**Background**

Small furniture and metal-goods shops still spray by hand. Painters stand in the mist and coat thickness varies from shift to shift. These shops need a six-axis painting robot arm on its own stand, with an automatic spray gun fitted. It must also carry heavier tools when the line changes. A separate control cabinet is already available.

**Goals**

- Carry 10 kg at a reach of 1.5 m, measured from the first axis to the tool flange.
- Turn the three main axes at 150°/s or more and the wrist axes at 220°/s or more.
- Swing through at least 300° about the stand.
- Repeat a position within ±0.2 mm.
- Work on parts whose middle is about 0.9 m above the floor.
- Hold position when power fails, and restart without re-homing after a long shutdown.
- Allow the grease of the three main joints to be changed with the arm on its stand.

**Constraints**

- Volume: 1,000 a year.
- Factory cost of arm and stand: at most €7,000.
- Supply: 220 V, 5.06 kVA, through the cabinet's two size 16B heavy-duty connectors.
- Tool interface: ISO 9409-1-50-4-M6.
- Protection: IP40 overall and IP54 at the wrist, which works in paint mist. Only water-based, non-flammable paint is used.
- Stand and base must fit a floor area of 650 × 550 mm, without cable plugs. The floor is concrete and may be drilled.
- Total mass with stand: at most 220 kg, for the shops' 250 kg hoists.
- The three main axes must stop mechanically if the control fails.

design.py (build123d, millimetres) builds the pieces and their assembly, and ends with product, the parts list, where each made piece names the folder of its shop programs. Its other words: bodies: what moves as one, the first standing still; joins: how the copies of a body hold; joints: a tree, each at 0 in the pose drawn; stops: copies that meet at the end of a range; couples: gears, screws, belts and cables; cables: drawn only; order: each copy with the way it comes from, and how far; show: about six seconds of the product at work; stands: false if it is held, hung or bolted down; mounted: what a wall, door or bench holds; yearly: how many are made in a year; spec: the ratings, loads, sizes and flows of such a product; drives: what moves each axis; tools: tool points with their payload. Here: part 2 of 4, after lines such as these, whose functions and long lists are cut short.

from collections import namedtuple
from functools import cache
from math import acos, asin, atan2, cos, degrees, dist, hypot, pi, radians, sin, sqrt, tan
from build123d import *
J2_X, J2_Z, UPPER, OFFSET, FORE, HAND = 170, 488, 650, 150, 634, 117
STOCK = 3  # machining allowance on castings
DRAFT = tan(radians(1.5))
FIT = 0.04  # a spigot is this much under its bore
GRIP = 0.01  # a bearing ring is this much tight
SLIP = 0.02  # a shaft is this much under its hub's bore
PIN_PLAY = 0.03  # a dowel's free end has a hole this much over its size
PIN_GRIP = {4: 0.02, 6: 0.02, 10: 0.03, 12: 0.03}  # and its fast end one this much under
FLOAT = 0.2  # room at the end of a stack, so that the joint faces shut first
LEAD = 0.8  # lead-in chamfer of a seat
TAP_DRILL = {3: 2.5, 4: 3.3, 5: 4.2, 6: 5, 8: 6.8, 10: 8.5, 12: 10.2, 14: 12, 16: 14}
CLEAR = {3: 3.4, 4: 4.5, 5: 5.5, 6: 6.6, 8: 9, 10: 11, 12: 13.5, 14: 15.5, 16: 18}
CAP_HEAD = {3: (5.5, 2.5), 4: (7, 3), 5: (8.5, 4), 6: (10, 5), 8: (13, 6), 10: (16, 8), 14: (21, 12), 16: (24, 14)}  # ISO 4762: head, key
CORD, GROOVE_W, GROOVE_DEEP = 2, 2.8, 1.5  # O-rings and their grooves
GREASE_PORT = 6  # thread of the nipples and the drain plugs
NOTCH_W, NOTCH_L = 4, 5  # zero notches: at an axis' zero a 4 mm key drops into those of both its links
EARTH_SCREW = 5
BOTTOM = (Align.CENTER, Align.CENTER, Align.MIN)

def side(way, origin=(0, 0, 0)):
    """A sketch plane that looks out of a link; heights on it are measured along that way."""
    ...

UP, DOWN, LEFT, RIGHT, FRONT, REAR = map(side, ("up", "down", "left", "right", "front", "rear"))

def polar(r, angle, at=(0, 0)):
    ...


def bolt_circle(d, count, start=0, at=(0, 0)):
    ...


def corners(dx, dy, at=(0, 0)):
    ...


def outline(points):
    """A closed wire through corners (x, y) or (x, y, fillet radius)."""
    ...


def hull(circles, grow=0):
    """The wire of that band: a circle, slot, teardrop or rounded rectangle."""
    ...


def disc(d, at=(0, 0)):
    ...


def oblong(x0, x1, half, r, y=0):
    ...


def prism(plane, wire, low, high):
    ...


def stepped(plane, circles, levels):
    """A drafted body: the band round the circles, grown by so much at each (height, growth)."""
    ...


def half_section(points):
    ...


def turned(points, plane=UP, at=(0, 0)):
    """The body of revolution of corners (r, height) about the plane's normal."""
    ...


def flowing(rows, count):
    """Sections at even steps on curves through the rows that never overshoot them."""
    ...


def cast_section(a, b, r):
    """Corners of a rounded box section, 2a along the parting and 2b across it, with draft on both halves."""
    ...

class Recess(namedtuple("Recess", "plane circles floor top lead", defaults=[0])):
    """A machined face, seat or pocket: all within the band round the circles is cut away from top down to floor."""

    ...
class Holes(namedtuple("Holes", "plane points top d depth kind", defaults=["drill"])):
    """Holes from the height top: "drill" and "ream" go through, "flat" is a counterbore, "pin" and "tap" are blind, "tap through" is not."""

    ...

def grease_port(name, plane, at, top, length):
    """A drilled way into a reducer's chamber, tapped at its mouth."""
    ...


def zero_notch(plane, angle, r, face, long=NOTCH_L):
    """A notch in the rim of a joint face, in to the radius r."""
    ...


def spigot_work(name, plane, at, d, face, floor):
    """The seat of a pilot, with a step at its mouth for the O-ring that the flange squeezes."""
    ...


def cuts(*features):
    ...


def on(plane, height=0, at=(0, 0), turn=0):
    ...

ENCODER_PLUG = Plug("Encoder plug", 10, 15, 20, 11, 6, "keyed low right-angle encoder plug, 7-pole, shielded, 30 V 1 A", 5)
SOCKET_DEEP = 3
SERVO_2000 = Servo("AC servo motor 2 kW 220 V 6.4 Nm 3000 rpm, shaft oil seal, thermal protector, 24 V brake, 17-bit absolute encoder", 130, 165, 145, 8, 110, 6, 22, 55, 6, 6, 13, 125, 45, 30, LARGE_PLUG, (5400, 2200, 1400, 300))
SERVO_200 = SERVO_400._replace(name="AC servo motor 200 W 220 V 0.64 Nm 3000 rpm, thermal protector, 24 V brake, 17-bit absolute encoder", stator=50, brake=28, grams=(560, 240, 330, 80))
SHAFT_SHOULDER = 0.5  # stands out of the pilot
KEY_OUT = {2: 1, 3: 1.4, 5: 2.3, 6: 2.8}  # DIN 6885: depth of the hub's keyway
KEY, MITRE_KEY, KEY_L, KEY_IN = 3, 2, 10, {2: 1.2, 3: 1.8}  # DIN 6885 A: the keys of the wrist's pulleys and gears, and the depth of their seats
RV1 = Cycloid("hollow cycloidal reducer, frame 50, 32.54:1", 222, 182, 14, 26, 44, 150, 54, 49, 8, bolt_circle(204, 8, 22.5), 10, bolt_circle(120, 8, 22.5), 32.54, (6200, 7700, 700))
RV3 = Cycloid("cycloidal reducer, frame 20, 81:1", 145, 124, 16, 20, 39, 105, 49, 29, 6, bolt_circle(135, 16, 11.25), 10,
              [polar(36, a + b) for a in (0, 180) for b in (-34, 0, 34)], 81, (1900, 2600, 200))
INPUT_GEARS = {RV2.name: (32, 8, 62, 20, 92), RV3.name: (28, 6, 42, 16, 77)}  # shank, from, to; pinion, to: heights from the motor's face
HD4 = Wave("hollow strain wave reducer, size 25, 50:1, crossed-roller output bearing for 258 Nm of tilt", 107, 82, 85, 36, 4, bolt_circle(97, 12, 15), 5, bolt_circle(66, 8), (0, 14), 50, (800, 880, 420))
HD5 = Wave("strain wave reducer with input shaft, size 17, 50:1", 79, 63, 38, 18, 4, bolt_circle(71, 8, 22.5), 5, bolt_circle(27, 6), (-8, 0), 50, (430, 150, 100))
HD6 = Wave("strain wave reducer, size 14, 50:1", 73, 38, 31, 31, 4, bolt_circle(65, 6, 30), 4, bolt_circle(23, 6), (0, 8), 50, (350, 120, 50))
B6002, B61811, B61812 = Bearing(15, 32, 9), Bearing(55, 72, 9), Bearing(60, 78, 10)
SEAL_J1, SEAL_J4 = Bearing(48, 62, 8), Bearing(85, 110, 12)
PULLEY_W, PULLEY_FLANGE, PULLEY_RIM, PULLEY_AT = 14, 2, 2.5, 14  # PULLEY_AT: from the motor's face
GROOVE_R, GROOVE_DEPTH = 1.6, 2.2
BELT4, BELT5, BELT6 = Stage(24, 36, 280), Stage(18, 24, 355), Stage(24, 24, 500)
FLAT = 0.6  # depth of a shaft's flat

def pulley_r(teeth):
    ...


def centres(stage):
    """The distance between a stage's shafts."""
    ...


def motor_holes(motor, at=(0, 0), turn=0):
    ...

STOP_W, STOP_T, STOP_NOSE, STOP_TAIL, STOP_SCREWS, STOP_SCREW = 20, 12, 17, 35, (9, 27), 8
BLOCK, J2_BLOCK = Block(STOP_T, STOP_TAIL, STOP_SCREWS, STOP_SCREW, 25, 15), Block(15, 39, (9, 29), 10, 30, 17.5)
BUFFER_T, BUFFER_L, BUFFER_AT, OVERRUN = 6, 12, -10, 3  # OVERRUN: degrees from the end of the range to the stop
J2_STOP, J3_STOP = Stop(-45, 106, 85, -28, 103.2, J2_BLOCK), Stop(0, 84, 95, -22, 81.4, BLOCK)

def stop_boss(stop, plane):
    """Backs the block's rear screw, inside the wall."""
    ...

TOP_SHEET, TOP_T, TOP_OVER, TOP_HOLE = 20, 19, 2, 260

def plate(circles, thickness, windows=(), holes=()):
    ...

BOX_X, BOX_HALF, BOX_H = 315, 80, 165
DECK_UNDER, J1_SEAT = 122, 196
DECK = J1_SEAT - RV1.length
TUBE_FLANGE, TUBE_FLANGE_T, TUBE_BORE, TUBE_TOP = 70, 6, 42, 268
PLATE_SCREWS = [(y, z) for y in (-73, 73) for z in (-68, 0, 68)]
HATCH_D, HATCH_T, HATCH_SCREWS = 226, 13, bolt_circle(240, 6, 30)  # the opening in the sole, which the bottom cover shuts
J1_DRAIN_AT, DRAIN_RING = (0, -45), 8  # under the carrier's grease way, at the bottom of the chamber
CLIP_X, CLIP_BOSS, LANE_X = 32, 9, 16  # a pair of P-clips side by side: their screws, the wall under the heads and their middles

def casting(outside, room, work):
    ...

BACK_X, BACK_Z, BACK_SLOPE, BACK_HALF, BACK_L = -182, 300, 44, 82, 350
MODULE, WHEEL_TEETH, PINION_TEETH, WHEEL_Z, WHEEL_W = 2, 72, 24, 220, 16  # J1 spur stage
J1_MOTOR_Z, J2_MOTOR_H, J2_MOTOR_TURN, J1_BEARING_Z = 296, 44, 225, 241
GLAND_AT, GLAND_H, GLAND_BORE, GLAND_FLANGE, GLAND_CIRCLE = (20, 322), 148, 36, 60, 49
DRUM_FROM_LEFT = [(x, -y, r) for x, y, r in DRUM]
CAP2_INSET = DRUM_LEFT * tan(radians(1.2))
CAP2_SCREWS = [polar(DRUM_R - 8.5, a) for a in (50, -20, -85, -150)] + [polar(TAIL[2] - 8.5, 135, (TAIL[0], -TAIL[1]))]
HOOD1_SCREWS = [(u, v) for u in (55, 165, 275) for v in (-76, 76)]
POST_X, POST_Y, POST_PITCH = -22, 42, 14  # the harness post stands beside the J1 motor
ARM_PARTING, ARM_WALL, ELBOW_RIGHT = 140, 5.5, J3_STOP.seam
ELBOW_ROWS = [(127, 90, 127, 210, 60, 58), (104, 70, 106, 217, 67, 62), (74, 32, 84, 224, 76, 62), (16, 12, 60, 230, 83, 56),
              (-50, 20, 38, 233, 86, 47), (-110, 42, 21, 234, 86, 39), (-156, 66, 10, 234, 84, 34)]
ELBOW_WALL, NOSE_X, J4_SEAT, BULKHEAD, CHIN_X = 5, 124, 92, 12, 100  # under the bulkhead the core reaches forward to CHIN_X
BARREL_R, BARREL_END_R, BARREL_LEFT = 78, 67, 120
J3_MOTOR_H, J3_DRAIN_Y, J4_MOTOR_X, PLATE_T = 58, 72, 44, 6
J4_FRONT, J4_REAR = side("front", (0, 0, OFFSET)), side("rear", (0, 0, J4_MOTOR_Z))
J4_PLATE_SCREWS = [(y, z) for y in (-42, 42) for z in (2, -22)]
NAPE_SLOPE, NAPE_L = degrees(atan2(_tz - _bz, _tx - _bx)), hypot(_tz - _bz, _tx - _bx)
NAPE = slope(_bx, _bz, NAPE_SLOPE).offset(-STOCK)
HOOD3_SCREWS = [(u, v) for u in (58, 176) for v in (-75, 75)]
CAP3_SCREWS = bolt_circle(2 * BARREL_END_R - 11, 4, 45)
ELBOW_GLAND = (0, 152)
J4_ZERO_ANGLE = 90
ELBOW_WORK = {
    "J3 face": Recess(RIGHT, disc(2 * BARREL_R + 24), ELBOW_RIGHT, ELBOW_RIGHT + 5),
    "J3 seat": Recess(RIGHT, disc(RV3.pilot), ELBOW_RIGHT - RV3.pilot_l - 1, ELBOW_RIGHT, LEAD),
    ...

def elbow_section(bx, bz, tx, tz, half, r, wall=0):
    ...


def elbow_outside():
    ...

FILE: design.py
@cache
def elbow_room():
    with BuildPart() as room:
        add(Solid.make_loft([elbow_section(*row, wall=ELBOW_WALL) for row in flowing(ELBOW_ROWS, 11)]))
        bulkhead = [(y, z, SEAL_J4.outside / 2 + 8) for y, z in ((0, 0), (90, 60), (-90, 60))]
        add([prism(J4_FRONT, hull(bulkhead), J4_SEAT - BULKHEAD, 200), prism(FRONT, hull(disc(500)), CHIN_X, 210)], mode=Mode.SUBTRACT)
        add(prism(RIGHT, hull(disc(2 * BARREL_R - 6)), J3_MOTOR_H + 8, 100), mode=Mode.SUBTRACT)
        add(turned([(0, -J3_MOTOR_H - 8), (BARREL_R - 9, -J3_MOTOR_H - 8, 5), (BARREL_R - 9, -54), (BARREL_R - 6, -44), (BARREL_R - 6.5, 38), (BARREL_END_R - 2.5, 98),
                    (BARREL_END_R - 11, 106), (BARREL_END_R - 11, BARREL_LEFT + STOCK), (0, BARREL_LEFT + STOCK)], LEFT))
        add(prism(UP, hull(oblong(-26, 26, 16, 8, 62)), 40, 110))
        add(stepped(LEFT, disc(104), [(-J3_MOTOR_H - 10, 1), (-J3_MOTOR_H + STOCK, 0)]), mode=Mode.SUBTRACT)
        add(stop_boss(J3_STOP, RIGHT), mode=Mode.SUBTRACT)
        add(prism(RIGHT, hull(disc(GLAND_FLANGE + 2, ELBOW_GLAND)), ELBOW_RIGHT - 17, 100), mode=Mode.SUBTRACT)
        add([prism(J4_REAR, hull([(y, 2, 8), (y, -22, 8)]), -CHIN_X - 4, STOCK - J4_MOTOR_X - PLATE_T) for y in (-42, 42)], mode=Mode.SUBTRACT)
        add([prism(NAPE, hull([(u, v, 7), (u, v * 1.1, 9)]), -16, 10) for u, v in HOOD3_SCREWS], mode=Mode.SUBTRACT)
        add(turned([(0, J3_MOTOR_H - 5), (32, J3_MOTOR_H - 5), (32, ELBOW_RIGHT - 14), (RV3.pilot / 2 - STOCK, ELBOW_RIGHT - 14), (RV3.pilot / 2 - STOCK, ELBOW_RIGHT + STOCK), (0, ELBOW_RIGHT + STOCK)], RIGHT))
        seat, nose = HD4.pilot / 2 - STOCK, SEAL_J4.outside / 2 - STOCK
        add(turned([(0, J4_SEAT - BULKHEAD - 2), (seat, J4_SEAT - BULKHEAD - 2), (seat, J4_SEAT + STOCK), (nose, J4_SEAT + STOCK), (nose, NOSE_X + STOCK), (0, NOSE_X + STOCK)], J4_FRONT))
    return room.part


def make_elbow():
    return casting(elbow_outside(), elbow_room(), ELBOW_WORK)


# ---------------------------------------------------------------- forearm, drawn about the wrist's centre
RING_X, RING_D, RING_T, RING_SPIGOT, RING_CIRCLE = 126, 116, 12, 80, 102
ROOT_X, ROOT_T, FLARE_L = RING_X + RING_T - FORE, 10, 42
CHEEK, GAP, FORK_X, CHEEK_R, LEDGE, POCKET_R = 72, 39, -78, 53, 52, 43
# along the forearm, half width, half height, corner radius
FORE_ROWS = [(-480, 42, 42, 33), (-400, 42, 42, 31), (-310, 41, 41, 29), (-280, 46, 43, 27), (-255, 65, 48, 20), (-240, 75, 52, 14), (-195, 77, 55, 6), (-100, 77, 55, 5), (0, 77, CHEEK_R, 5)]
TUBE_ROOM = [(ROOT_X - STOCK, 35, 35, 29), (-455, 37, 37, 28), (-400, 37, 37, 26), (-310, 36, 36, 24), (-280, 40, 38, 22), (-255, 56, 43, 16), (-239, 57, 46, 12)]
MOTOR_ROOM = [(-245, 44, 42, 8), (-228, 44, 48, 7), (-190, 44, 50, 6), (FORK_X - 5.5, 44, 50, 6)]
J5_MOTOR, J6_MOTOR = (-centres(BELT5), 0), (-centres(BELT6), 0)
POCKET = [(0, 0, POCKET_R), (*J6_MOTOR, POCKET_R)]
COVER_SCREWS = [(x, z) for x in (-185, -108, -30) for z in (-POCKET_R - 5, POCKET_R + 5)] + [(POCKET_R + 5, 0), (J6_MOTOR[0] - POCKET_R - 5, 0)]
PLATE_SLOTS = [(x, z) for x in (4, 33) for z in (-36.5, 36.5)]
ROOT_HOLES = bolt_circle(RING_CIRCLE, 8, 22.5)
SCALLOP_D, SCALLOP_AT = 36, 63.5
ROOT_PIN, ROOT_PIN_AT = (4, 14), polar(RING_CIRCLE / 2, 0)
PLUG_WINDOWS = [(LEFT, -148, -103, -1), (RIGHT, -203, -152, 1)]  # each motor's plugs are reached from the other cheek: from, to, and which way is up
FORE_EARTH_AT, J5_ZERO_R = (-44, 37.5), 41.5  # in the left belt pocket
RIDGE, RIDGE_H = oblong(-462, -290, 11, 9), 43.5  # runs along the top and the bottom of the tube


class Scallops(namedtuple("Scallops", "plane points d floor top")):
    """Reliefs for screw heads behind a flange, cut from the side."""

    def solids(self):
        return [prism(self.plane, hull(disc(self.d, at)), self.floor, self.top) for at in self.points]


def cheek_work(name, plane, motor):
    return {f"{name} face": Recess(plane, oblong(-275, 70, 70, 5), CHEEK, CHEEK + 10),
            f"{name} pocket": Recess(plane, POCKET, LEDGE, CHEEK),
            f"{name} cover taps": Holes(plane, COVER_SCREWS, CHEEK, 4, 9, "tap"),
            f"{name} plate taps": Holes(plane, [(motor[0] + x, z) for x, z in PLATE_SLOTS], LEDGE, 4, 11, "tap through")}


FORE_WORK = {
    **cheek_work("right", RIGHT, J5_MOTOR),
    "J5 seat": Recess(RIGHT, disc(HD5.pilot), GAP - 1, LEDGE, LEAD),
    "J5 taps": Holes(RIGHT, HD5.case_holes, LEDGE, HD5.screw, LEDGE - GAP, "tap through"),
    **cheek_work("left", LEFT, J6_MOTOR),
    "bearing seat": Recess(LEFT, disc(B61811.outside - GRIP), LEDGE - B61811.width - 2 * FLOAT, LEDGE, LEAD),
    "earth tap": Holes(LEFT, [FORE_EARTH_AT], LEDGE, EARTH_SCREW, 8, "tap"),
    "zero notch": Recess(UP, [(0, -GAP - y, NOTCH_W / 2) for y in (NOTCH_L - 1, -4)], J5_ZERO_R, CHEEK_R + 0.5),
    "trunnion way": Recess(LEFT, disc(66), GAP - 1, LEDGE),
    "root face": Recess(REAR, disc(RING_D + 6), -ROOT_X, -ROOT_X + 5),
    "root seat": Recess(REAR, disc(RING_SPIGOT), -ROOT_X - 3.5, -ROOT_X, LEAD),
    "scallops": Scallops(REAR, bolt_circle(2 * SCALLOP_AT, 8, 22.5), SCALLOP_D, -ROOT_X - ROOT_T - 32, -ROOT_X - ROOT_T),
    "root holes": Holes(REAR, ROOT_HOLES, -ROOT_X, CLEAR[5], ROOT_T),
    "dowel hole": Holes(REAR, [ROOT_PIN_AT], -ROOT_X, ROOT_PIN[0] + PIN_PLAY, 7, "pin"),
}


def fore_loft(rows, count):
    return Solid.make_loft([on(FRONT, x) * outline(cast_section(*sizes)) for x, *sizes in flowing(rows, count)])


@cache
def fore_outside():
    with BuildPart() as body:
        add(fore_loft(FORE_ROWS, 24))
        _, a, b, r = FORE_ROWS[-1]
        nose = Face(on(FRONT) * outline([(a, 0), *cast_section(a, b, r)[1:3], (-a, 0)]))
        add(Solid.revolve(nose, 180, Axis.Y))
        add(turned([(0, ROOT_X - STOCK), (RING_D / 2 - 1, ROOT_X - STOCK), (RING_D / 2 - 1, ROOT_X + ROOT_T + 2, 10), (47, ROOT_X + FLARE_L - 8, 60), (39, ROOT_X + FLARE_L + 26), (0, ROOT_X + FLARE_L + 26)], FRONT))
        add([stepped(plane, RIDGE, [(RIDGE_H - 5, 4), (RIDGE_H, 0)]) for plane in (UP, DOWN)])
        add(stepped(UP, oblong(FORK_X, 100, GAP, 6), [(-60, 1.4), (0, 0), (60, 1.4)]), mode=Mode.SUBTRACT)
    return body.part


@cache
def fore_room():
    with BuildPart() as room:
        add(fore_loft(TUBE_ROOM, 16))
        add(fore_loft(MOTOR_ROOM, 10))
        add(prism(RIGHT, hull(oblong(-223, FORK_X - 12, 32, 10)), -LEDGE - 5, LEDGE + 5))
        add([prism(plane, hull(oblong(x0, x1, 14, 4, up * (POCKET_R - 13))), GAP, LEDGE + 4) for plane, x0, x1, up in PLUG_WINDOWS])
        for plane in (LEFT, RIGHT):
            add(prism(plane, hull(POCKET, -2), LEDGE + 2.5, CHEEK + 10))
            add(prism(plane, hull(oblong(FORK_X + 3, -46, 33, 10)), GAP + 7, LEDGE + 3))
            add(prism(plane, hull([(0, 0, POCKET_R + 4), (-130, 0, POCKET_R + 4)]), LEDGE + 3.5, CHEEK - 5).cut(*[prism(plane, hull(disc(16, at)), LEDGE, CHEEK) for at in COVER_SCREWS]))
    return room.part


def make_forearm():
    return casting(fore_outside(), fore_room(), FORE_WORK)


# ---------------------------------------------------------------- wrist body
WRIST_HALF, WRIST_R, WRIST_DISC_R, NECK_R, NECK_X = 37, 37, 44, 37, 72
J5_FACE, J5_WALL = LEDGE - HD5.length, 9
TRUNNION_SPIGOT, TRUNNION_HOLES = 38, bolt_circle(46, 4, 45)
MITRE_MODULE, MITRE_TEETH, MITRE_FACE, MITRE_BACK, MITRE_HUB, MITRE_BORE = 1.25, 20, 6, 23, 22, 8
NEAR_BEARING, SHOULDER_D = 26, 28.5
FAR_BEARING, J6_BEARING = LEDGE - B6002.width, NECK_X - 6 - B6002.width
CHAMBER_R, CHAMBER_LEFT, NECK_ROOM_R = 29.5, 22, 27  # cored round the mitre gears and between the J6 shaft's bearings
WRIST_NIPPLE, WRIST_NIPPLE_Z, J6_ZERO_ANGLE = (12, 6), 35, 180  # the nipple greases the mitre gears
WRIST_DRAIN = (0, -WRIST_NIPPLE[1])  # under the gears: its plug comes out while they are greased

WRIST_WORK = {
    "right face": Recess(RIGHT, disc(2 * WRIST_DISC_R + 4), WRIST_HALF, WRIST_HALF + 5),
    "J5 seat": Recess(RIGHT, disc(HD5.output), J5_FACE, WRIST_HALF, LEAD),
    "J5 holes": Holes(RIGHT, HD5.out_holes, J5_FACE, CLEAR[HD5.out_screw], J5_WALL),
    "left face": Recess(LEFT, disc(2 * WRIST_R + 4), WRIST_HALF, WRIST_HALF + 5),
    "gear room": Recess(LEFT, disc(TRUNNION_SPIGOT), J5_WALL - J5_FACE, WRIST_HALF, LEAD),
    "trunnion taps": Holes(LEFT, TRUNNION_HOLES, WRIST_HALF, 4, 9.5, "tap"),
    "neck face": Recess(FRONT, disc(2 * NECK_R + 4), NECK_X, NECK_X + 5),
    **spigot_work("J6", FRONT, (0, 0), HD6.pilot, NECK_X, NECK_X - 6),
    "J5 zero notch": zero_notch(RIGHT, 90, J5_ZERO_R, WRIST_HALF),
    "J6 zero notch": zero_notch(FRONT, J6_ZERO_ANGLE, NECK_R - 4, NECK_X),
    **grease_port("gear inlet", UP, WRIST_NIPPLE, WRIST_NIPPLE_Z + 1, 24),
    **grease_port("gear drain", DOWN, WRIST_DRAIN, WRIST_R, 12),
    "bearing seat": Recess(FRONT, disc(B6002.outside - GRIP), NEAR_BEARING - FLOAT, NECK_X - 6, LEAD),
    "gear way": Recess(FRONT, disc(SHOULDER_D), 10, NEAR_BEARING),
    "J6 taps": Holes(FRONT, HD6.case_holes, NECK_X, HD6.screw, 9.5, "tap"),
}


@cache
def wrist_outside():
    end = WRIST_HALF + STOCK
    with BuildPart() as body:
        add(turned([(0, -end - 1), (WRIST_DISC_R, -end), (WRIST_DISC_R, -10, 5), (WRIST_R - 1, -6, 3), (WRIST_R, end), (0, end + 1)], LEFT))
        add(turned([(0, 0), (NECK_R - 5, 0), (NECK_R - 4, 36, 20), (NECK_R, 50, 20), (NECK_R, NECK_X + STOCK), (0, NECK_X + STOCK + 1)], FRONT))
    return body.part


@cache
def wrist_room():
    with BuildPart() as room:
        floor, mouth, way = J5_WALL - J5_FACE + STOCK, (TRUNNION_SPIGOT - 5) / 2, (SHOULDER_D - 4.5) / 2
        add(turned([(0, floor), (CHAMBER_R, floor, 5), (CHAMBER_R, CHAMBER_LEFT, 5), (mouth, CHAMBER_LEFT), (mouth, WRIST_HALF + 5), (0, WRIST_HALF + 5)], LEFT))
        add(prism(FRONT, hull(disc(4 * CHAMBER_R)), NEAR_BEARING - 9, NECK_X), mode=Mode.SUBTRACT)
        near, far = NEAR_BEARING + B6002.width + 1, J6_BEARING - 1
        add(turned([(0, 0), (way, 0), (way, near), (NECK_ROOM_R, near + 3, 4), (NECK_ROOM_R, far - 1, 4), (way, far), (way, NECK_X + 5), (0, NECK_X + 5)], FRONT))
    return room.part


def make_wrist_body():
    return casting(wrist_outside(), wrist_room(), WRIST_WORK)


# ---------------------------------------------------------------- moulded covers
COVER_WALL, COVER_SEAT, SCREW_POCKET = 3, 4, 8.6
COVER_LAND = 1.5  # an upright band at the rim takes the gate
Cover = namedtuple("Cover", "foot crown height edge screws field", defaults=[()])
HOOD1 = Cover(oblong(1, 325, BACK_HALF, 22), oblong(128, 204, 66, 22), 124, 14, HOOD1_SCREWS)
HOOD3 = Cover(oblong(2, NAPE_L - 3, 82, 33), oblong(48, 172, 48, 21), 48, 12, HOOD3_SCREWS)
CAP2 = Cover([(x, y, r - CAP2_INSET) for x, y, r in DRUM_FROM_LEFT], [(-6, 6, 72), (-78, 79, 26)], 55, 10, CAP2_SCREWS)
CAP3 = Cover(disc(2 * BARREL_END_R), disc(2 * BARREL_END_R - 16), 23, 6, CAP3_SCREWS)
GASKET_T, GASKET_SHUT = 2, 1.6  # 40 Shore A, free and with the cover's screws at 0.3 N m
WRIST_COVER = Cover([(x, y, CHEEK_R - 0.5) for x, y, _ in POCKET], [(x, y, 46) for x, y, _ in POCKET], 15, 5, COVER_SCREWS, [(x, y, 35) for x, y, _ in POCKET])
FIELD_DEEP = 0.7  # the sunk oval in a wrist cover's face


def cover_body(cover, wall=0):
    """The cover's outer body, or with a wall the room inside it."""
    top, rise = cover.height - wall, cover.height - COVER_LAND
    leans = [(a[0] - b[0], a[1] - b[1], a[2] - b[2]) for a, b in zip(cover.foot, cover.crown)]
    rings = []
    for h in (0, COVER_LAND, top):
        ring = []
        for (x, y, r), (dx, dy, dr) in zip(cover.foot, leans):
            t = max(h - COVER_LAND, 0) / rise
            flat, along, across = (wall * hypot(1, (dr + run) / rise) for run in (0, abs(dx), abs(dy)))
            ring.append((x - dx * t - (along - flat) * (dx > 0) + (along - flat) * (dx < 0), y - dy * t - (across - flat) * (dy > 0) + (across - flat) * (dy < 0), r - dr * t - flat))
        rings.append(Face(Pos(0, 0, h) * hull(ring, -min(h, COVER_LAND) * DRAFT / 2)))
    with BuildPart() as body:
        loft(rings, ruled=True)
        fillet(body.faces().sort_by(Axis.Z)[-1].edges(), cover.edge - wall)
    return body.part


def cover_outside(cover):
    r, top = SCREW_POCKET / 2, cover.height + 1
    with BuildPart() as body:
        add(cover_body(cover))
        add([turned([(0, -1), (CLEAR[4] / 2, -1), (CLEAR[4] / 2 + 0.05, COVER_SEAT), (r, COVER_SEAT), (r + top * DRAFT / 2, top), (0, top)], at=at) for at in cover.screws], mode=Mode.SUBTRACT)
        if cover.field:
            add(stepped(UP, cover.field, [(cover.height - FIELD_DEEP, 0), (top, 1)]), mode=Mode.SUBTRACT)
    return body.part


def cover_room(cover):
    r, top = SCREW_POCKET / 2 + 2.2, cover.height + 1
    with BuildPart() as room:
        add(cover_body(cover, COVER_WALL))
        add([turned([(0, -1), (r, -1), (r + top * DRAFT / 2, top), (0, top)], at=at) for at in cover.screws], mode=Mode.SUBTRACT)
        if cover.field:
            add(stepped(UP, cover.field, [(cover.height - FIELD_DEEP - COVER_WALL, 0.5), (top, 6)]), mode=Mode.SUBTRACT)
    return room.part


def moulded(cover):
    with BuildPart() as shell:
        add(cover_outside(cover))
        add(cover_room(cover), mode=Mode.SUBTRACT)
    return shell.part


def make_turret_hood():
    return moulded(HOOD1)


def make_shoulder_cap():
    return moulded(CAP2)


def make_elbow_hood():
    return moulded(HOOD3)


def make_elbow_cap():
    return moulded(CAP3)


def make_wrist_cover():
    return moulded(WRIST_COVER)


# ---------------------------------------------------------------- J1 spur stage and cable tube
PRESSURE_ANGLE, BACKLASH = radians(20), 0.04
WHEEL_BORE, WHEEL_WEB, WHEEL_RECESS = 66, 10, 116
WHEEL_HOLES = Holes(UP, bolt_circle(82, 6), WHEEL_WEB, CLEAR[5], WHEEL_WEB)
PINION_Z, PINION_W, PINION_HUB = WHEEL_Z - 2, WHEEL_W + 4, 40
PINION_L = J1_MOTOR_Z - SERVO_2000.pilot_h - SHAFT_SHOULDER - PINION_Z  # the end screw draws it against the shaft's shoulder
END_WASHER, END_SEAT = (6.6, 28, 3), 10
EDGE = 0.5  # chamfer on turned edges


def half_tooth(teeth, module, r):
    """Half the angle that an involute tooth spans at the radius r."""
    involute = lambda a: tan(a) - a
    base = module * teeth / 2 * cos(PRESSURE_ANGLE)
    return degrees((pi * module / 2 - BACKLASH) / (module * teeth) + involute(PRESSURE_ANGLE) - involute(acos(min(base / r, 1))))


def gear_outline(teeth):
    pitch = MODULE * teeth / 2
    root, tip = pitch - 1.25 * MODULE, pitch + MODULE
    foot = max(root, pitch * cos(PRESSURE_ANGLE))
    edges, step = [], 360 / teeth
    for k in range(teeth):
        flank = lambda r, hand, k=k: polar(r, k * step + hand * half_tooth(teeth, MODULE, r))
        for hand in (-1, 1):
            edges.append(Edge.make_three_point_arc(*[flank(r, hand) for r in (foot, (foot + tip) / 2, tip)]))
            if foot > root:
                edges.append(Edge.make_line(flank(root, hand), flank(foot, hand)))
        edges.append(Edge.make_three_point_arc(flank(tip, -1), polar(tip, k * step), flank(tip, 1)))
        edges.append(Edge.make_three_point_arc(flank(root, 1), polar(root, (k + 0.5) * step), flank(root, -1, k + 1)))
    return Wire(edges)


def steps(*stages, inside=False):
    """Corners (r, z) of a turned outline from stages (diameter, from, to), with a chamfer on every proud edge."""
    way, points = (1 if inside else -1), []
    for k, (d, low, high) in enumerate(stages):
        r = d / 2
        proud = [not 0 <= i < len(stages) or (stages[i][0] - d) * way > 2 * EDGE for i in (k - 1, k + 1)]
        points += [(r + way * EDGE, low), (r, low + EDGE)] if proud[0] else [(r, low)]
        points += [(r, high - EDGE), (r + way * EDGE, high)] if proud[1] else [(r, high)]
    return points


class Turning(namedtuple("Turning", "outside inside lead mouth", defaults=[(), None, None])):
    """A turned blank: its outside and its bore, each as stages (diameter, from, to) along Z. At the upper end, lead is a long taper (radial, axial) and mouth the radius into the bore."""

    def outer(self):
        *rest, (r, _), (_, top) = corners = steps(*self.outside)
        return [*rest, (r, top - self.lead[1]), (r - self.lead[0], top)] if self.lead else corners

    def inner(self):
        return steps(*self.inside, inside=True)

    def face(self):
        low, high = self.outside[0][1], self.outside[-1][2]
        bore = self.inner() or [(0, low), (0, high)]
        if self.mouth:
            bore[-2:] = [(bore[-2][0], high, self.mouth)]
        return half_section(self.outer() + bore[::-1])


def keyway(bore, key, length):
    """On the +X side of a hub's bore."""
    half = (bore / 2 + KEY_OUT[key]) / 2
    return prism(UP, outline(corners(half, key / 2, (half, 0))), 0, length)


def key_shape(key, low, high, inner, outer):
    """A round-ended key or its seat, on the +X side of a shaft."""
    return prism(FRONT, hull([(0, high - key / 2, key / 2), (0, low + key / 2, key / 2)]), inner, outer)


def flat_on(d, low, high):
    """A flat on the +X side of a shaft."""
    return Solid.make_box(d, 2 * d, high - low, Plane((d / 2 - FLAT, -d, low)))


def lathe_piece(blank, *features, less=()):
    with BuildPart() as piece:
        revolve(blank.face(), Axis.Z)
        if features or less:
            add([*cuts(*features), *less], mode=Mode.SUBTRACT)
    return piece.part


WHEEL = Turning([(MODULE * (WHEEL_TEETH + 2), 0, WHEEL_W)], [(WHEEL_BORE, 0, WHEEL_WEB), (WHEEL_RECESS, WHEEL_WEB, WHEEL_W)])
PINION = Turning([(MODULE * (PINION_TEETH + 2), 0, PINION_W), (PINION_HUB, PINION_W, PINION_L)], [(END_WASHER[1] + 1, 0, END_SEAT), (SERVO_2000.shaft, END_SEAT, PINION_L)])
TUBE_L, TUBE_LEDGE, TUBE_STEP = TUBE_TOP - DECK + TUBE_FLANGE_T, TUBE_FLANGE_T - GROOVE_DEEP, TUBE_FLANGE_T - FLOAT / 2  # the O-ring on the ledge holds the tube down
CABLE_TUBE = Turning([(TUBE_FLANGE - FIT, 0, TUBE_LEDGE), (TUBE_FLANGE - 2 * GROOVE_W, TUBE_LEDGE, TUBE_STEP), (SEAL_J1.bore, TUBE_STEP, TUBE_L)], [(TUBE_BORE, 0, TUBE_L)],
                     lead=(1.75, 5))  # ISO 6194: the lip seal's lead-in, from 44.5
LINER_BORE, LINER_COLLAR, LINER_L = 38, 8, TUBE_TOP - DECK_UNDER + 2  # it keeps the leads off the steel, and under its collar it is tight in the tube's mouth
LINER = Turning([(TUBE_BORE - 0.3, 0, LINER_L - 22), (TUBE_BORE + 0.08, LINER_L - 20, LINER_L), (52, LINER_L, LINER_L + LINER_COLLAR)], [(LINER_BORE, 0, LINER_L + LINER_COLLAR)], mouth=5)


def toothed(blank, teeth, width):
    with BuildPart() as gear:
        add(blank)
        with BuildSketch():
            Circle(MODULE * teeth)
            add(Face(gear_outline(teeth)), mode=Mode.SUBTRACT)
        extrude(amount=width, mode=Mode.SUBTRACT)
    return gear.part


def make_j1_wheel():
    return toothed(lathe_piece(WHEEL, WHEEL_HOLES), WHEEL_TEETH, WHEEL_W)


def make_j1_pinion():
    return toothed(lathe_piece(PINION, less=[keyway(SERVO_2000.shaft, SERVO_2000.key, PINION_L)]), PINION_TEETH, PINION_W)


def make_cable_tube():
    return lathe_piece(CABLE_TUBE)


def make_tube_liner():
    return lathe_piece(LINER)


# ---------------------------------------------------------------- J4 ring, wrist shafts, tool flange
SLEEVE_D, SLEEVE_BORE, SLEEVE_COLLAR, SLEEVE_X = 28, 25, 36, 50  # its collar is shut in between the ring and the reducer
RING = Turning([(RING_D, 0, RING_T), (RING_SPIGOT - FIT, RING_T, RING_T + 3)], [(HD4.output, 0, 2), (SLEEVE_COLLAR, 2, RING_T), (SLEEVE_D + 2, RING_T, RING_T + 3)])
RING_SCREW_Z = 9.5
RING_WORK = {"counterbores": Holes(UP, HD4.out_holes, RING_T + 3, 9.5, RING_T + 3 - RING_SCREW_Z, "flat"),
             "holes": Holes(UP, HD4.out_holes, RING_SCREW_Z, CLEAR[HD4.out_screw], RING_SCREW_Z - 2),
             "taps": Holes(UP, ROOT_HOLES, RING_T, 5, RING_T, "tap through"),
             "dowel": Holes(UP, [ROOT_PIN_AT], RING_T, ROOT_PIN[0] - PIN_GRIP[ROOT_PIN[0]], RING_T, "ream")}
RING_NOTCH = zero_notch(DOWN, -J4_ZERO_ANGLE, RING_D / 2 - 4, 0)
SLEEVE_L, SLEEVE_NECK = RING_X + RING_T - SLEEVE_X, RING_X + 2 + FLOAT - SLEEVE_X
SLEEVE = Turning([(SLEEVE_D, 0, SLEEVE_NECK), (SLEEVE_COLLAR + 0.08, SLEEVE_NECK, SLEEVE_L)], [(SLEEVE_BORE, 0, SLEEVE_L)])
TRUNNION = Turning([(TRUNNION_SPIGOT - FIT, NEAR_BEARING - 2, WRIST_HALF), (60, WRIST_HALF, FAR_BEARING), (B61811.bore + GRIP, FAR_BEARING, LEDGE)],
                   [(SHOULDER_D, NEAR_BEARING - 2, NEAR_BEARING - FLOAT), (B6002.outside - GRIP, NEAR_BEARING - FLOAT, LEDGE)])
TRUNNION_DRILLED = Holes(UP, TRUNNION_HOLES, LEDGE, CLEAR[4], LEDGE - WRIST_HALF)
JOURNAL, COLLAR, SHAFT_NOSE, INPUT_D = B6002.bore + GRIP, 19, 10, 10
PULLEY_H = LEDGE + PULLEY_AT
CROSS_SHAFT = Turning([(MITRE_BORE - SLIP, SHAFT_NOSE, MITRE_BACK), (JOURNAL, MITRE_BACK, NEAR_BEARING + B6002.width), (COLLAR, NEAR_BEARING + B6002.width, FAR_BEARING),
                       (JOURNAL, FAR_BEARING, PULLEY_H), (INPUT_D - SLIP, PULLEY_H, PULLEY_H + PULLEY_W)])
J6_SHAFT = Turning([*CROSS_SHAFT.outside[:2], (COLLAR, NEAR_BEARING + B6002.width, J6_BEARING), (JOURNAL, J6_BEARING, NECK_X - 6.2), (MITRE_BORE - SLIP, NECK_X - 6.2, NECK_X + 6.5)])
J6_SHAFT_TAP = Holes(UP, [(0, 0)], J6_SHAFT.outside[-1][2], 4, 8, "tap")
FLAT_SHY = 1  # a flat ends so far from its shoulder
TOOL_CIRCLE, TOOL_D, TOOL_RECESS, TOOL_RECESS_DEEP, TOOL_PIN = 50, 63, 31.5, 6, 6  # ISO 9409-1-50-4-M6
OUTPUT_X = NECK_X + HD6.length
TOOL_FLOOR, FLANGE_RING = HAND - TOOL_RECESS_DEEP, 12  # the O-ring lies round the reducer's bore, inside the screws
FLANGE_SCREW_X = TOOL_FLOOR - 4.2  # the heads lie under the recess' floor
TOOL_FLANGE = Turning([(TOOL_D, OUTPUT_X - 2, HAND)], [(HD6.output, OUTPUT_X - 2, OUTPUT_X), (TAP_DRILL[GREASE_PORT], OUTPUT_X, TOOL_FLOOR), (TOOL_RECESS, TOOL_FLOOR, HAND)])
TOOL_HOLES, TOOL_PIN_AT = bolt_circle(TOOL_CIRCLE, 4, 45), polar(TOOL_CIRCLE / 2, 90)
TOOL_WORK = {"counterbores": Holes(UP, HD6.out_holes, TOOL_FLOOR, 7.5, TOOL_FLOOR - FLANGE_SCREW_X, "flat"),
             "holes": Holes(UP, HD6.out_holes, FLANGE_SCREW_X, CLEAR[4], FLANGE_SCREW_X - OUTPUT_X),
             "grease tap": Holes(UP, [(0, 0)], TOOL_FLOOR, GREASE_PORT, TOOL_FLOOR - OUTPUT_X, "tap through"),
             "taps": Holes(UP, TOOL_HOLES, HAND, 6, HAND - OUTPUT_X + 2, "tap through"),
             "dowel": Holes(UP, [TOOL_PIN_AT], HAND, TOOL_PIN + 0.01, HAND - OUTPUT_X + 2, "ream")}  # H7
TOOL_BACK = {"O-ring seat": Holes(DOWN, [(0, 0)], -OUTPUT_X, FLANGE_RING + 2 * CORD, GROOVE_DEEP, "flat"),
             "zero notch": zero_notch(DOWN, J6_ZERO_ANGLE, TOOL_D / 2 - 4, 2 - OUTPUT_X)}
# keyseats: the shaft's diameter, the key's width, and where it begins
GEAR_KEY, PULLEY_KEY = (MITRE_BORE, MITRE_KEY, SHAFT_NOSE + 2), (INPUT_D, KEY, PULLEY_H + 2)
GENERATOR_FLAT = (MITRE_BORE, J6_SHAFT.outside[-1][1] + FLAT_SHY, J6_SHAFT.outside[-1][2])


def keyseat(d, key, low):
    return key_shape(key, low, low + KEY_L, d / 2 - KEY_IN[key], d)


def make_j4_ring():
    return lathe_piece(RING, *RING_WORK.values(), RING_NOTCH)


def make_cable_sleeve():
    return lathe_piece(SLEEVE)


def make_trunnion():
    return lathe_piece(TRUNNION, TRUNNION_DRILLED)


def make_cross_shaft():
    return lathe_piece(CROSS_SHAFT, less=[keyseat(*GEAR_KEY), keyseat(*PULLEY_KEY)])


def make_j6_shaft():
    return lathe_piece(J6_SHAFT, J6_SHAFT_TAP, less=[keyseat(*GEAR_KEY), flat_on(*GENERATOR_FLAT)])


def make_tool_flange():
    return lathe_piece(TOOL_FLANGE, *TOOL_WORK.values(), *TOOL_BACK.values())


# ---------------------------------------------------------------- pulleys
HOLLOW_SHAFT, HOLLOW_BORE = 38, 29
Pulley = namedtuple("Pulley", "teeth bore key set_screw")  # the key carries the torque; the set screw holds the pulley along its shaft
PULLEY_18, PULLEY_24 = Pulley(BELT5.driver, SERVO_200.shaft, SERVO_200.key, 4), Pulley(BELT6.driver, SERVO_200.shaft, SERVO_200.key, 8)
PULLEY_WRIST, PULLEY_36 = Pulley(BELT5.driven, INPUT_D, KEY, 10), Pulley(BELT4.driven, HOLLOW_SHAFT, 5, 6)
SET_Z = (PULLEY_W + PULLEY_FLANGE) / 2


def pulley_blank(pulley):
    d = 2 * pulley_r(pulley.teeth)
    return Turning([(round(d + 2 * PULLEY_RIM), 0, PULLEY_FLANGE), (d, PULLEY_FLANGE, PULLEY_W)], [(pulley.bore, 0, PULLEY_W)])


def pulley_set(pulley):
    r = pulley_r(pulley.teeth)
    return Holes(side("left", (0, 0, SET_Z)), [(0, 0)], r, 4, r - pulley.bore / 2 + 1, "tap through")


def belt_pulley(pulley):
    r = pulley_r(pulley.teeth)
    with BuildPart() as wheel:
        add(lathe_piece(pulley_blank(pulley), less=[keyway(pulley.bore, pulley.key, PULLEY_W)]))
        with BuildSketch(Plane.XY.offset(PULLEY_FLANGE)):
            with PolarLocations(r - GROOVE_DEPTH + GROOVE_R + 2, pulley.teeth, 90):
                SlotCenterToCenter(4, 2 * GROOVE_R)
        extrude(amount=PULLEY_W, mode=Mode.SUBTRACT)
        add(cuts(pulley_set(pulley)), mode=Mode.SUBTRACT)
    return wheel.part


def make_small_pulley():
    return belt_pulley(PULLEY_18)


def make_motor_pulley():
    return belt_pulley(PULLEY_24)


def make_wrist_pulley():
    return belt_pulley(PULLEY_WRIST)


def make_hollow_pulley():
    return belt_pulley(PULLEY_36)


# ---------------------------------------------------------------- plates
def slot(at, along, travel=1.5):
    return [(at[0] + k * along[0] * travel, at[1] + k * along[1] * travel, CLEAR[4] / 2) for k in (1, -1)]


Plate = namedtuple("Plate", "circles thickness windows holes", defaults=[(), ()])
MOTOR_TAPS = Holes(UP, motor_holes(SERVO_200), PLATE_T, SERVO_200.screw, PLATE_T, "tap through")
MOTOR_WINDOW = disc(SERVO_200.pilot + 0.3)
WRIST_PLATE = Plate([(37, 38.5, 4), (1, 0, 42.5), (37, -38.5, 4)], PLATE_T, [MOTOR_WINDOW, *[slot(at, (1, 0)) for at in PLATE_SLOTS]], [MOTOR_TAPS])
J4_PLATE = Plate([(44, 8, 6), (26, 26, 6), (-26, 26, 6), (-44, 8, 6), (-44, -26, 6), (44, -26, 6)], PLATE_T,
                 [MOTOR_WINDOW, *[slot(at, (0, 1)) for at in J4_PLATE_SCREWS]], [MOTOR_TAPS])
BEARING_CAP = Plate(disc(60), 2, [disc(28), *[disc(CLEAR[4], at) for at in TRUNNION_HOLES]])
STOP_BLOCK, J2_STOP_BLOCK = (Plate(oblong(-STOP_W / 2, STOP_W / 2, (STOP_NOSE + block.tail) / 2, 1, (block.tail - STOP_NOSE) / 2), block.thickness, [],
                                   [Holes(UP, [(0, y) for y in block.screws], block.thickness, block.screw + 0.4, block.thickness)]) for block in (BLOCK, J2_BLOCK))
STOP_PAD = Plate(oblong(-STOP_T / 2, STOP_T / 2, BUFFER_L / 2, 1), BUFFER_T)  # 90 Shore A
GASKET = Plate(WRIST_COVER.foot, GASKET_T, [POCKET, *[disc(4.2, at) for at in COVER_SCREWS]])
SOCKETS, SOCKET_HOLES, SOCKET_CUT = [(-36, 0), (36, 0)], (16, 51.5), (17.5, 41)  # heavy-duty connectors, size 16B, for signals and power: 57 wide over their levers
BOARD_AT, BOARD_W, BOARD_L, BOARD_T, STANDOFF_L, STANDOFF_D = (66, 0), 44, 116, 1.6, 10, 4.2  # on the bottom cover
BOARD_HOLES, BOARD_PLUG = corners(17, 53), (0, 46)
CELLS = [(-10, 16), (10, 16)]  # plus pins of the two AA holders
HOLDER_PEGS = [(x + dx, y - dy) for x, y in CELLS for dx, dy in ((6, 2.75), (-6, 49.23))]
PANEL_T, BOTTOM_T = 4, 3
SOCKET_TAPS = Holes(UP, [at for socket in SOCKETS for at in corners(*SOCKET_HOLES, socket)], PANEL_T, 4, PANEL_T, "tap through")
STANDOFF_HOLES = Holes(UP, [(BOARD_AT[0] + x, y) for x, y in BOARD_HOLES], BOTTOM_T, STANDOFF_D, BOTTOM_T, "ream")
BOTTOM_COVER = Plate(disc(TOP_HOLE - 6), BOTTOM_T, [disc(CLEAR[4], at) for at in HATCH_SCREWS], [STANDOFF_HOLES])  # it comes off through the stand's top
POST_T, POST_BEND, POST_HALF, POST_HEEL, POST_TOE, POST_H, POST_HOLE_Z = 3, 3, 14, 7, 20, 62, 52  # the harness post, about its foot's screws
PANEL = Plate(oblong(-BOX_HALF + 1, BOX_HALF - 1, 77, 6), PANEL_T,
              [*[oblong(x - SOCKET_CUT[0], x + SOCKET_CUT[0], SOCKET_CUT[1], 2) for x, _ in SOCKETS], *[disc(CLEAR[5], at) for at in PLATE_SCREWS]], [SOCKET_TAPS])


def make_wrist_motor_plate():
    return plate(*WRIST_PLATE)


def make_j4_motor_plate():
    return plate(*J4_PLATE)


def make_bearing_cap():
    return plate(*BEARING_CAP)

def make_stop_block():
    return plate(*STOP_BLOCK)


def make_j2_stop_block():
    return plate(*J2_STOP_BLOCK)


def make_stop_pad():
    return plate(*STOP_PAD)


def make_bottom_cover():
    return plate(*BOTTOM_COVER)


def make_harness_post():
    inner = POST_TOE - POST_T
    with BuildPart() as post:
        with BuildSketch(Plane.XZ):
            add(Face(outline([(-POST_HEEL, 0), (POST_TOE, 0, POST_BEND + POST_T), (POST_TOE, POST_H), (inner, POST_H), (inner, POST_T, POST_BEND), (-POST_HEEL, POST_T)])))
        extrude(amount=POST_HALF, both=True)
        add(cuts(Holes(UP, [(0, way * POST_PITCH / 2) for way in (1, -1)], POST_T, CLEAR[5], POST_T), Holes(FRONT, [(0, POST_HOLE_Z)], POST_TOE, CLEAR[5], POST_T)), mode=Mode.SUBTRACT)
    return post.part


def make_cover_gasket():
    return plate(*GASKET)


def make_connector_plate():
    return plate(*PANEL)


def make_battery_board():
    return plate(oblong(-BOARD_W / 2, BOARD_W / 2, BOARD_L / 2, 2), BOARD_T, [disc(3.2, at) for at in BOARD_HOLES] + [disc(2.64, at) for at in HOLDER_PEGS])


# ---------------------------------------------------------------- gun bracket
BRACKET_T, BRACKET_L, BRACKET_HALF, BRACKET_BAR, BRACKET_PAD = 8, 208, 33, 13, 78
BRACKET_OUTLINE = [(-BRACKET_HALF, -BRACKET_HALF, 8), (BRACKET_HALF, -BRACKET_HALF, 8), (BRACKET_HALF, BRACKET_PAD, 8), (BRACKET_BAR, BRACKET_PAD + 26, 12),
                   (BRACKET_BAR, BRACKET_L, 4), (-BRACKET_BAR, BRACKET_L, 4), (-BRACKET_BAR, BRACKET_PAD + 26, 12), (-BRACKET_HALF, BRACKET_PAD, 8)]
LUG_AT, LUG_T, LUG_HALF, LUG_PIVOT, GUN_TILT, GUN_DROP = 190, 12, 17, (-8, 42), 24, 30
LUG_OUTLINE = [(-LUG_HALF, 0), (LUG_HALF, 0), (LUG_HALF, 14, 10), (LUG_PIVOT[0] + 8, LUG_PIVOT[1] + 12, 9), (-LUG_HALF - 4, LUG_PIVOT[1] + 12, 9), (-LUG_HALF - 4, 26, 10)]
LUG_SCREWS = (-9, 9)
GUN_CLIP_AT, GUN_CLIP_TURN = 66, 53  # the paint conduit's end is clipped to the bracket's edge
BRACKET_WORK = {"holes": Holes(UP, TOOL_HOLES, BRACKET_T, CLEAR[6], BRACKET_T),
                "dowel": Holes(UP, [TOOL_PIN_AT], BRACKET_T, TOOL_PIN - PIN_GRIP[TOOL_PIN], BRACKET_T, "ream"),
                "lug holes": Holes(UP, [(0, LUG_AT + y) for y in LUG_SCREWS], BRACKET_T, CLEAR[5], BRACKET_T),
                "clip tap": Holes(side("rear", (0, GUN_CLIP_AT, BRACKET_T / 2)), [(0, 0)], BRACKET_HALF, 4, 12, "tap")}
LUG_WORK = {"pivot": Holes(UP, [LUG_PIVOT], LUG_T, CLEAR[8], LUG_T),
            "taps": Holes(side("right", (0, 0, LUG_T / 2)), [(x, 0) for x in LUG_SCREWS], 0, 5, 14, "tap")}


def profiled(points, thickness, work):
    with BuildPart() as piece:
        with BuildSketch():
            add(Face(outline(points)))
        extrude(amount=thickness)
        add(cuts(*work.values()), mode=Mode.SUBTRACT)
    return piece.part


def make_gun_bracket():
    return profiled(BRACKET_OUTLINE, BRACKET_T, BRACKET_WORK)


def make_gun_lug():
    return profiled(LUG_OUTLINE, LUG_T, LUG_WORK)


# ---------------------------------------------------------------- bought parts
def round_part(points, *features, less=(), more=()):
    with BuildPart() as piece:
        revolve(half_section(points), Axis.Z)
        if more:
            add(list(more))
        if features or less:
            add([*cuts(*features), *less], mode=Mode.SUBTRACT)
    return piece.part


def hexagon(across, low, high):
    return prism(UP, outline(bolt_circle(across / cos(pi / 6), 6)), low, high)


def ring(bore, outside, width):
    return round_part([(bore / 2, 0), (outside / 2, 0), (outside / 2, width), (bore / 2, width)])


def shank(d, length):
    return [(0, -length), (d / 2 - min(0.12 * d, 0.6), -length), (d / 2, -length + min(0.12 * d, 0.6)), (d / 2, 0)]


@cache
def make_screw(standard, d, length):
    if standard == "ISO4026":
        return round_part([*shank(d, length), (0, 0)], less=[hexagon(d / 2, -0.39 * length, 0)])
    if standard == "ISO7380":
        r, h = 0.95 * d, 0.55 * d
        return round_part([*shank(d, length), (r, 0), (r, 0.15 * h), (0.75 * r, 0.72 * h, r / 2), (0.42 * r, h), (0, h)], less=[hexagon(0.6 * d, 0.3 * h, h)])
    head, key = CAP_HEAD[d]
    return round_part([*shank(d, length), (head / 2, 0), (head / 2, 0.9 * d), (head / 2 - 0.09 * d, d), (0, d)], less=[hexagon(key, 0.45 * d, d)])


def make_anchor():
    return round_part([(0, 0), (6, 0), (6, 39), (5, 40), (0, 40)])


def make_anchor_nut():
    with BuildPart() as nut:
        add(hexagon(18, 0, 10.8))
        Cylinder(6, 10.8, align=BOTTOM, mode=Mode.SUBTRACT)
    return nut.part


def make_dowel(d, length):
    return round_part([(0, 0), (0.4 * d, 0), (d / 2, 0.1 * d), (d / 2, length - 0.1 * d), (0.4 * d, length), (0, length)])


def make_diamond_pin(d, length):
    """Its free half is relieved along X, so that it only stops the base from turning."""
    with BuildPart() as pin:
        add(make_dowel(d, length))
        add([prism(UP, outline([(way * 0.15 * d, -d / 2), (way * 0.4 * d, 0), (way * 0.15 * d, d / 2), (way * d, d / 2), (way * d, -d / 2)]), length / 2, length) for way in (1, -1)], mode=Mode.SUBTRACT)
    return pin.part


def make_key(width):
    with BuildPart() as key:
        with BuildSketch():
            SlotOverall(KEY_L, width)
        extrude(amount=width)
    return key.part


def make_grease_nipple():
    return round_part([*shank(GREASE_PORT, 5), (GREASE_PORT / 2, 0.5), (2.4, 0.5), (2.4, 7), (3.25, 8.5), (2, 11), (0, 11)], more=[hexagon(7, 0.5, 3.5)])


LUG_END, LUG_BARREL, LUG_SHEET, LOCK_WASHER = -18, 4.6, 0.8, (5.3, 10, 0.6)


def make_earth_lug():
    with BuildPart() as lug:
        add(prism(UP, hull([(0, 0, 4.75), (-9, 0, 1.6)]), 0, LUG_SHEET))
        add(prism(FRONT, hull(disc(LUG_BARREL, (0, LUG_BARREL / 2 + 0.1))), LUG_END, -8))
        Cylinder(LOCK_WASHER[0] / 2, LUG_SHEET, align=BOTTOM, mode=Mode.SUBTRACT)
    return lug.part


CONDUIT_D, HARNESS_D, CLIP_BAND, CLIP_W, CLIP_TAB = 24, 32, 1.5, 12, 2
CLIP_TAP = Holes(UP, [(0, 0)], 0, 5, 7, "tap through")
CLIP_REACH, GUN_CLIP_REACH = CLIP_X - LANE_X, 20


def clip_middle(d, reach=CLIP_REACH):
    return -reach, 0, -d / 2 - CLIP_BAND


def make_clip(d, reach=CLIP_REACH, nut=True):
    """Its tab seats on z = 0, about the screw."""
    x, _, z = clip_middle(d, reach)
    with BuildPart() as clip:
        add(prism(RIGHT, hull(disc(d + 2 * CLIP_BAND, (x, z))), -CLIP_W / 2, CLIP_W / 2))
        add(prism(RIGHT, outline([(7, 0), (x + 2, 0), (x + 2, -CLIP_TAB), (7, -CLIP_TAB)]), -CLIP_W / 2, CLIP_W / 2))
        if nut:
            add(hexagon(8, -CLIP_TAP.depth, -CLIP_TAB))
        add([prism(RIGHT, hull(disc(d + 0.4, (x, z))), -CLIP_W, CLIP_W), *cuts(CLIP_TAP if nut else Holes(UP, [(0, 0)], 0, CLEAR[4], CLIP_TAB))], mode=Mode.SUBTRACT)
    return clip.part


def bearing_inner(b):
    return ring(b.bore, b.bore + 0.32 * (b.outside - b.bore), b.width)


def bearing_outer(b):
    return ring(b.bore + 0.32 * (b.outside - b.bore) + 0.1, b.outside, b.width)


def make_lip_seal(s):
    r, R = s.bore / 2, (s.outside + 0.2) / 2  # ISO 6194: a rubber case is over its bore
    return round_part([(R, 0), (R, s.width), (r + 1.5, s.width), (r - 0.2, 1.8), (r + 0.8, 0.8), (r + 2, 1.5), (r + 3, s.width - 1.6), (R - 1.6, s.width - 1.6), (R - 1.6, 0)])


def make_o_ring(bore):
    with BuildPart() as seal:
        Torus((bore + CORD) / 2, CORD / 2)
    return seal.part


def groove_in(unit):
    return unit.pilot - 2 * GROOVE_DEEP


def grooved(d, low, high):
    """The side of a pilot with an O-ring groove at its middle, from low to high."""
    r, a, b = (d - FIT) / 2, (low + high - GROOVE_W) / 2, (low + high + GROOVE_W) / 2
    return [(r, low), (r, a), (d / 2 - GROOVE_DEEP, a), (d / 2 - GROOVE_DEEP, b), (r, b), (r, high)]


def key_on(d, key, low, high):
    """The key that comes fitted in a bought shaft."""
    return key_shape(key - 0.02, low, high, d / 2 - 0.6 * key, d / 2 + KEY_OUT[key] - 0.3)


def servo_stator(m):
    journal, gap = m.shaft / 2 + 1.5, 0.28 * m.size
    with BuildPart() as stator:
        with BuildSketch():
            Rectangle(m.size, m.size)
            Circle(m.corner / 2, mode=Mode.INTERSECT)
            with Locations(motor_holes(m)):
                Circle(CLEAR[m.screw] / 2, mode=Mode.SUBTRACT)
        extrude(amount=-m.flange)
        with BuildSketch(Plane.XY.offset(-m.flange)):
            RegularPolygon(m.size / 2 - 1, 8, major_radius=False, rotation=22.5)
        extrude(amount=m.flange - m.stator)
        Cylinder((m.pilot - FIT) / 2, m.pilot_h, align=BOTTOM)
        add(turned([(0, m.pilot_h), (journal, m.pilot_h), (journal, -m.flange), (gap, -m.flange), (gap, 8 - m.stator), (journal, 8 - m.stator), (journal, -m.stator), (0, -m.stator)]), mode=Mode.SUBTRACT)
    return stator.part


def tip_tap(m):
    return Holes(UP, [(0, 0)], m.shaft_l, m.tip_screw, 16, "tap")


def servo_rotor(m):
    r, journal, drum, back = (m.shaft - SLIP) / 2, m.shaft / 2 + 1.47, 0.28 * m.size - 0.5, -m.stator - m.brake
    return round_part([(0, m.shaft_l), (r - EDGE, m.shaft_l), (r, m.shaft_l - EDGE), (r, m.pilot_h + SHAFT_SHOULDER), (journal, m.pilot_h + SHAFT_SHOULDER), (journal, -m.flange - 0.1), (drum, -m.flange - 0.1),
                       (drum, 8.1 - m.stator), (journal, 8.1 - m.stator), (journal, back + 1), (4, back + 1), (4, back - 8), (0, back - 8)], tip_tap(m),
                      more=[key_on(m.shaft, m.key, 0.3 * m.shaft_l, m.shaft_l - 2)])


def sockets(m):
    """The power socket on the brake's side, and the encoder's behind it."""
    middles = (-m.stator - m.brake / 2, -m.stator - m.brake - m.encoder / 2)
    return [Holes(side("front", (0, 0, z)), [(0, 0)], m.size / 2 - 4 + plug.rise, plug.socket, SOCKET_DEEP, "tap through") for z, plug in zip(middles, (m.plug, ENCODER_PLUG))]


def servo_brake(m):
    r, bore, socket = m.size / 2 - 2, m.shaft / 2 + 2, sockets(m)[0]
    return round_part([(bore, -m.stator), (r, -m.stator), (r, 2 - m.stator - m.brake), (r - 2, -m.stator - m.brake), (bore, -m.stator - m.brake)], socket,
                      less=[prism(FRONT, hull(disc(600)), socket.top, m.size)], more=[prism(socket.plane, hull(disc(m.plug.w)), r - 6, socket.top)])


def servo_encoder(m):
    r, top, socket = 0.42 * m.size, -m.stator - m.brake, sockets(m)[1]
    return round_part([(4.2, top), (r, top), (r, top - m.encoder + 3), (r - 3, top - m.encoder), (0, top - m.encoder), (0, top - 9), (4.2, top - 9)], socket,
                      more=[prism(socket.plane, hull(disc(ENCODER_PLUG.w)), r - 4, socket.top)])


def make_plug(plug):
    """It seats on z = 0; its lead leaves toward +X."""
    with BuildPart() as piece:
        add(turned([*shank(plug.socket, SOCKET_DEEP), (0, 0)]))
        with BuildSketch():
            with Locations(((plug.length - plug.w) / 2, 0)):
                RectangleRounded(plug.length, plug.w, plug.w / 5)
        extrude(amount=plug.h)
        chamfer(piece.faces().sort_by(Axis.Z)[-1].edges(), plug.w / 10)
    return piece.part


def cycloid_taps(rv):
    return Holes(UP, rv.out_holes, rv.length, rv.out_screw, 24, "tap")


def cycloid_case(rv):
    bore, race = rv.carrier / 2 + 0.05, rv.carrier / 2 + 6
    return round_part([(bore, -rv.pilot_l), *grooved(rv.pilot, -rv.pilot_l, 0), (rv.outside / 2, 0), (rv.outside / 2, rv.flange), (rv.pilot / 2, rv.flange), (rv.pilot / 2, rv.nose),
                       (bore, rv.nose), (bore, rv.flange), (race, rv.flange), (race, 0), (bore, 0)], Holes(UP, rv.case_holes, rv.flange, CLEAR[rv.screw], rv.flange))


def cycloid_carrier(rv):
    r, race, back = rv.carrier / 2, rv.carrier / 2 + 5.95, 1 - rv.pilot_l
    way = [(rv.bore / 2, rv.length), (rv.bore / 2, 21.2), (B61812.bore / 2 + 0.05, 21.2), (B61812.bore / 2 + 0.05, back)] if rv is RV1 else [(rv.bore / 2, rv.length), (rv.bore / 2, back)]
    nose = [(r - FIT / 2, rv.flange - 0.05), (r - FIT / 2, rv.length)]
    grease_way = [Holes(UP, [(J1_DRAIN_AT[0], -J1_DRAIN_AT[1])], rv.length, 6, rv.length - back)] if rv is RV1 else []  # past the cranks and discs
    return round_part([(r, back), (r, 0.05), (race, 0.05), (race, rv.flange - 0.05), *nose, *way], cycloid_taps(rv), *grease_way)


CENTRE_TAPS = Holes(UP, WHEEL_HOLES.points, WHEEL_Z, 5, 8, "tap through")


def make_centre_gear():
    r, low = B61812.bore / 2, J1_SEAT - 21
    return round_part([(26, low), (r, low), (r, WHEEL_Z - 8), (48, WHEEL_Z - 8), (48, WHEEL_Z), ((WHEEL_BORE - FIT) / 2, WHEEL_Z), ((WHEEL_BORE - FIT) / 2, J1_BEARING_Z - 1), (r + 2.5, J1_BEARING_Z),
                       (r + GRIP / 2, J1_BEARING_Z), (r + GRIP / 2, J1_BEARING_Z + B61812.width), (26, J1_BEARING_Z + B61812.width)], CENTRE_TAPS)


def input_gear(rv, m):
    hub, low, high, pinion, tip = INPUT_GEARS[rv.name]
    hole = CLEAR[m.tip_screw] / 2
    return round_part([(m.shaft / 2, low), (hub / 2, low), (hub / 2, high), (pinion / 2, high + 4), (pinion / 2, tip), (hole, tip), (hole, m.shaft_l), (m.shaft / 2, m.shaft_l)], less=[keyway(m.shaft, m.key, m.shaft_l)])


def wave_taps(hd):
    return Holes(UP, hd.out_holes, hd.length, hd.out_screw, 10, "tap through")


def wave_case(hd):
    r, pilot, (low, high) = hd.outside / 2, (hd.pilot - FIT) / 2, hd.flange
    half = {HD4.name: [(19.05, -10), (pilot, -10), (pilot, low), (r, low), (r, high), (42.55, high), (42.55, 4), (32.55, 4), (32.55, -5), (19.05, -5)],
            HD5.name: [(5.03, -13), (24, -13), (24, low), (r, low), (r, high), (pilot, high), (pilot, 13), (19.05, 13), (19.05, 3), (22.05, 3), (22.05, -9), (5.03, -9)],
            HD6.name: [(14.5, -5.95), (pilot, -5.95), (pilot, low), (r, low), (r, high), (28, high), (28, 27), (27, 28), (15.55, 28), (15.55, 14), (18.05, 14), (18.05, 0), (14.5, 0)]}[hd.name]
    return round_part(half, Holes(UP, hd.case_holes, high, CLEAR[hd.screw], high - low))


def wave_output(hd):
    """The flexspline's cup with the output flange."""
    r = (hd.output - FIT) / 2
    half = {HD4.name: [(31.6, -4), (32.5, -4), (32.5, 4.05), (r, 4.05), (r, hd.length), (HOLLOW_BORE / 2, hd.length), (HOLLOW_BORE / 2, 14), (31.6, 14)],
            HD5.name: [(21.1, -8.9), (22, -8.9), (22, 2.95), (r, 2.95), (r, hd.length), (0, hd.length), (0, 1), (21.1, 1)],
            HD6.name: [(17.1, 0.05), (18, 0.05), (18, 13.95), (r, 13.95), (r, hd.length), (5.5, hd.length), (5.5, 12), (17.1, 12)]}[hd.name]
    return round_part(half, wave_taps(hd))


def wave_generator(hd):
    if hd is HD4:
        back = J4_MOTOR_X + PULLEY_AT - 2 - J4_SEAT
        r = (HOLLOW_SHAFT - SLIP) / 2
        return round_part([(HOLLOW_BORE / 2, back), (r, back), (r, -4.9), (30.5, -4.9), (31.55, -3), (31.55, 7), (r, 7), (r, 13.9), (HOLLOW_BORE / 2, 13.9)],
                          more=[key_on(HOLLOW_SHAFT, PULLEY_36.key, back + 2, back + 2 + PULLEY_W)])
    if hd is HD5:
        back, r = -PULLEY_AT - PULLEY_W, (INPUT_D - SLIP) / 2
        return round_part([(0, back), (r, back), (r, -8.9), (21.05, -8.9), (21.05, -1), (r, -1), (r, 0.9), (0, 0.9)], more=[key_on(INPUT_D, KEY, back + 2, back + 2 + KEY_L)])
    key = Solid.make_box(1, MITRE_BORE, 11, Plane((MITRE_BORE / 2 - FLAT + 0.03, -MITRE_BORE / 2, -4)))
    return round_part([(MITRE_BORE / 2, -6), (9, -6), (9, 2), (17.05, 2), (17.05, 9), (8, 9), (8, 10), (CLEAR[4] / 2, 10), (CLEAR[4] / 2, 7), (MITRE_BORE / 2, 7)], more=[key])


MITRE_SET = Holes(side("left", (0, 0, MITRE_BACK - 4)), [(0, 0)], MITRE_HUB / 2, 4, (MITRE_HUB - MITRE_BORE) / 2 + 1, "tap through")
